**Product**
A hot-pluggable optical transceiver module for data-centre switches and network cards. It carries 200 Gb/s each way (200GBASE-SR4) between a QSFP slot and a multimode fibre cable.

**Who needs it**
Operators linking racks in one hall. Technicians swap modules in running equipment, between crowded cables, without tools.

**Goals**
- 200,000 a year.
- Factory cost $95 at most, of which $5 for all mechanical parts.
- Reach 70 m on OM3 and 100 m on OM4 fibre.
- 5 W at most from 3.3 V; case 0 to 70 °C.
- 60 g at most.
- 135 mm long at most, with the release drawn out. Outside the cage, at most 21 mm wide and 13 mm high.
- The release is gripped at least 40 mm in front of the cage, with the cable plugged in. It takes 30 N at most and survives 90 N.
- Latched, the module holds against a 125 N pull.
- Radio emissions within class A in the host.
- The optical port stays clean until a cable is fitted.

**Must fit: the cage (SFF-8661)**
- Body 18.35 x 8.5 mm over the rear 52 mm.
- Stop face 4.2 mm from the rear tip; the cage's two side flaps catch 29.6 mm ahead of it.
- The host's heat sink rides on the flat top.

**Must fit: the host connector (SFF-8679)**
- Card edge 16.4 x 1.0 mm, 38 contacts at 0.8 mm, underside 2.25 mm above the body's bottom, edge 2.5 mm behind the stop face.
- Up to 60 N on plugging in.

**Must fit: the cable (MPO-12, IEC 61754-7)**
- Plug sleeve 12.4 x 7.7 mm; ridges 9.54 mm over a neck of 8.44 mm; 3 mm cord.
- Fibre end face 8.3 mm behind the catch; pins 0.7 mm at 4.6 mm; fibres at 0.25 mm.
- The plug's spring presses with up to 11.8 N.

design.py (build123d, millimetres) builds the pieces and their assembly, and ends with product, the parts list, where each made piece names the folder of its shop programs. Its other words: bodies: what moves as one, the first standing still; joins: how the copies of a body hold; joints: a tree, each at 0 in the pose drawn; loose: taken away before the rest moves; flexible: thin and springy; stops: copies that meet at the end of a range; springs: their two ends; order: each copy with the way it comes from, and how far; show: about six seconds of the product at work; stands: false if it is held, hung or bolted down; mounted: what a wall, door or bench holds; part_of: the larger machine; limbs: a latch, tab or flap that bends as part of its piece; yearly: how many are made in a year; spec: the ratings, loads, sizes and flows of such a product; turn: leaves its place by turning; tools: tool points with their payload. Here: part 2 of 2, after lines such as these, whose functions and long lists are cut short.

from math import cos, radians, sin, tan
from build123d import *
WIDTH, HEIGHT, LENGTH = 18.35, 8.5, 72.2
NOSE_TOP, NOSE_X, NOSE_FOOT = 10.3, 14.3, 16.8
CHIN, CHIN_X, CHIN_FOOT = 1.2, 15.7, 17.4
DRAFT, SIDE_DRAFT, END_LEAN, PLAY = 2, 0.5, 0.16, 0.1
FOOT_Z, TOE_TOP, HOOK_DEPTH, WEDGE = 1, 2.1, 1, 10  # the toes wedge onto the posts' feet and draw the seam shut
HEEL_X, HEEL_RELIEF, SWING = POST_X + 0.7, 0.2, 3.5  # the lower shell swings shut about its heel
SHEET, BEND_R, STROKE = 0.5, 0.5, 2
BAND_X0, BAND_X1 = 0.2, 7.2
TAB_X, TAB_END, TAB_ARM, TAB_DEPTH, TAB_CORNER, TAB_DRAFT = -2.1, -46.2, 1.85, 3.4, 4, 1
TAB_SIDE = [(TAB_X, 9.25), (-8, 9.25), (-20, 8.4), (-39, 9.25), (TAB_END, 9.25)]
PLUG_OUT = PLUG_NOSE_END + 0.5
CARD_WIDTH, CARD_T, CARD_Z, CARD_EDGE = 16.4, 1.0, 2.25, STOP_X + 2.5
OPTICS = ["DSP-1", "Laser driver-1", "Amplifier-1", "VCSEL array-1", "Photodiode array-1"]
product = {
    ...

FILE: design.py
    "order": [
        {"group": "port", "steps": [{"put": ["MPO receptacle-1"]}, {"put": ["Port latch-1"], "from": [1, 0, 0], "travel": 18},
                                    {"put": ["EMI gasket-1"], "from": [1, 0, 0], "travel": 5}]},
        {"group": "engine", "steps": [
            {"put": ["Circuit board-1"]}, {"put": OPTICS, "from": [0, 0, 1], "travel": 5}, {"put": ["Lens block-1"], "from": [0, 0, 1], "travel": 5},
            {"put": ["Lens ferrule-1", "Fibre ribbon-1", "Port ferrule-1"], "path": [[-3, 0, 0], [0, 0, 8]]},
            {"put": ["Ferrule clip-1"], "from": [0, 0, 1], "travel": 5}, {"put": ["Guide pin-1", "Guide pin-2"], "from": [-1, 0, 0], "travel": 12},
            {"put": ["Pin keeper-1"], "from": [0, 0, 1], "travel": 5}, {"put": ["@port"], "from": [-1, 0, 0], "travel": 12}]},
        {"group": "release", "steps": [{"put": ["Latch slider-1"]}, {"put": ["Pull tab-1"], "from": [-1, 0, 0], "travel": 5}]},
        {"group": "cover", "steps": [{"put": ["Lower shell-1"]}, {"put": ["Thermal pad-2"], "from": [0, 0, 1], "travel": 5}]},
        {"put": ["Upper shell-1"]},
        {"put": ["Thermal pad-1"], "from": [0, 0, -1], "travel": 10},
        {"put": ["@release"], "path": [[-BAND_X1 - PLAY, 0, 0], [0, 0, -12]]},
        {"put": ["Return spring-1", "Return spring-2"], "from": [0, 0, -1], "travel": 6},
        {"put": ["@engine"], "from": [0, 0, -1], "travel": 12},
        {"put": ["@cover"], "turn": {"at": [HEEL_X - 0.3, 0, CHIN + FOOT_Z], "axis": [0, -1, 0], "angle": SWING}, "path": [[PLAY - HOOK_DEPTH, 0, 0], [0, 0, -8]]},
        {"put": ["Screw-1", "Screw-2"], "from": [0, 0, -1], "travel": 10},
        {"put": ["Label-1"], "from": [0, 0, -1], "travel": 5},
        {"put": ["Dust plug-1"], "path": [[-PLUG_OUT, 0, 0], [0, 0, 14]]}],
    "show": [{"move": {"latch": STROKE}, "seconds": 1}, {"move": {"latch": 0}, "seconds": 0.5}, {"move": {"dust plug": PLUG_OUT}, "seconds": 1.5},
             {"move": {"latch": STROKE}, "seconds": 1}, {"move": {"latch": 0}, "seconds": 0.5}, {"move": {"dust plug": 0}, "seconds": 1.5}],

    "stands": False, "mounted": ["Upper shell-1"], "part_of": "network switch",
    "spec": {"mates": [["Upper shell-1", "QSFP module"], ["MPO receptacle-1", "MPO adapter"], ["Port ferrule-1", "MT ferrule"]],
             "swap": {"pull": [-1, 0, 0], "grip": "Pull tab-1", "release": "latch", "tools": False},
             "volts": 3.3, "watts": 4.5, "size": [LENGTH - TAB_END, 2 * TAB_SIDE[0][1], NOSE_TOP + CHIN], "grams": 46,
             "loads": [{"joint": "latch", "newtons": 90}, {"on": "Port ferrule-1", "newtons": 11.8, "way": [1, 0, 0]},
                       {"on": "Circuit board-1", "newtons": 60, "way": [-1, 0, 0], "at": [CARD_EDGE, 0, CHIN + CARD_Z + CARD_T / 2]}]},
}
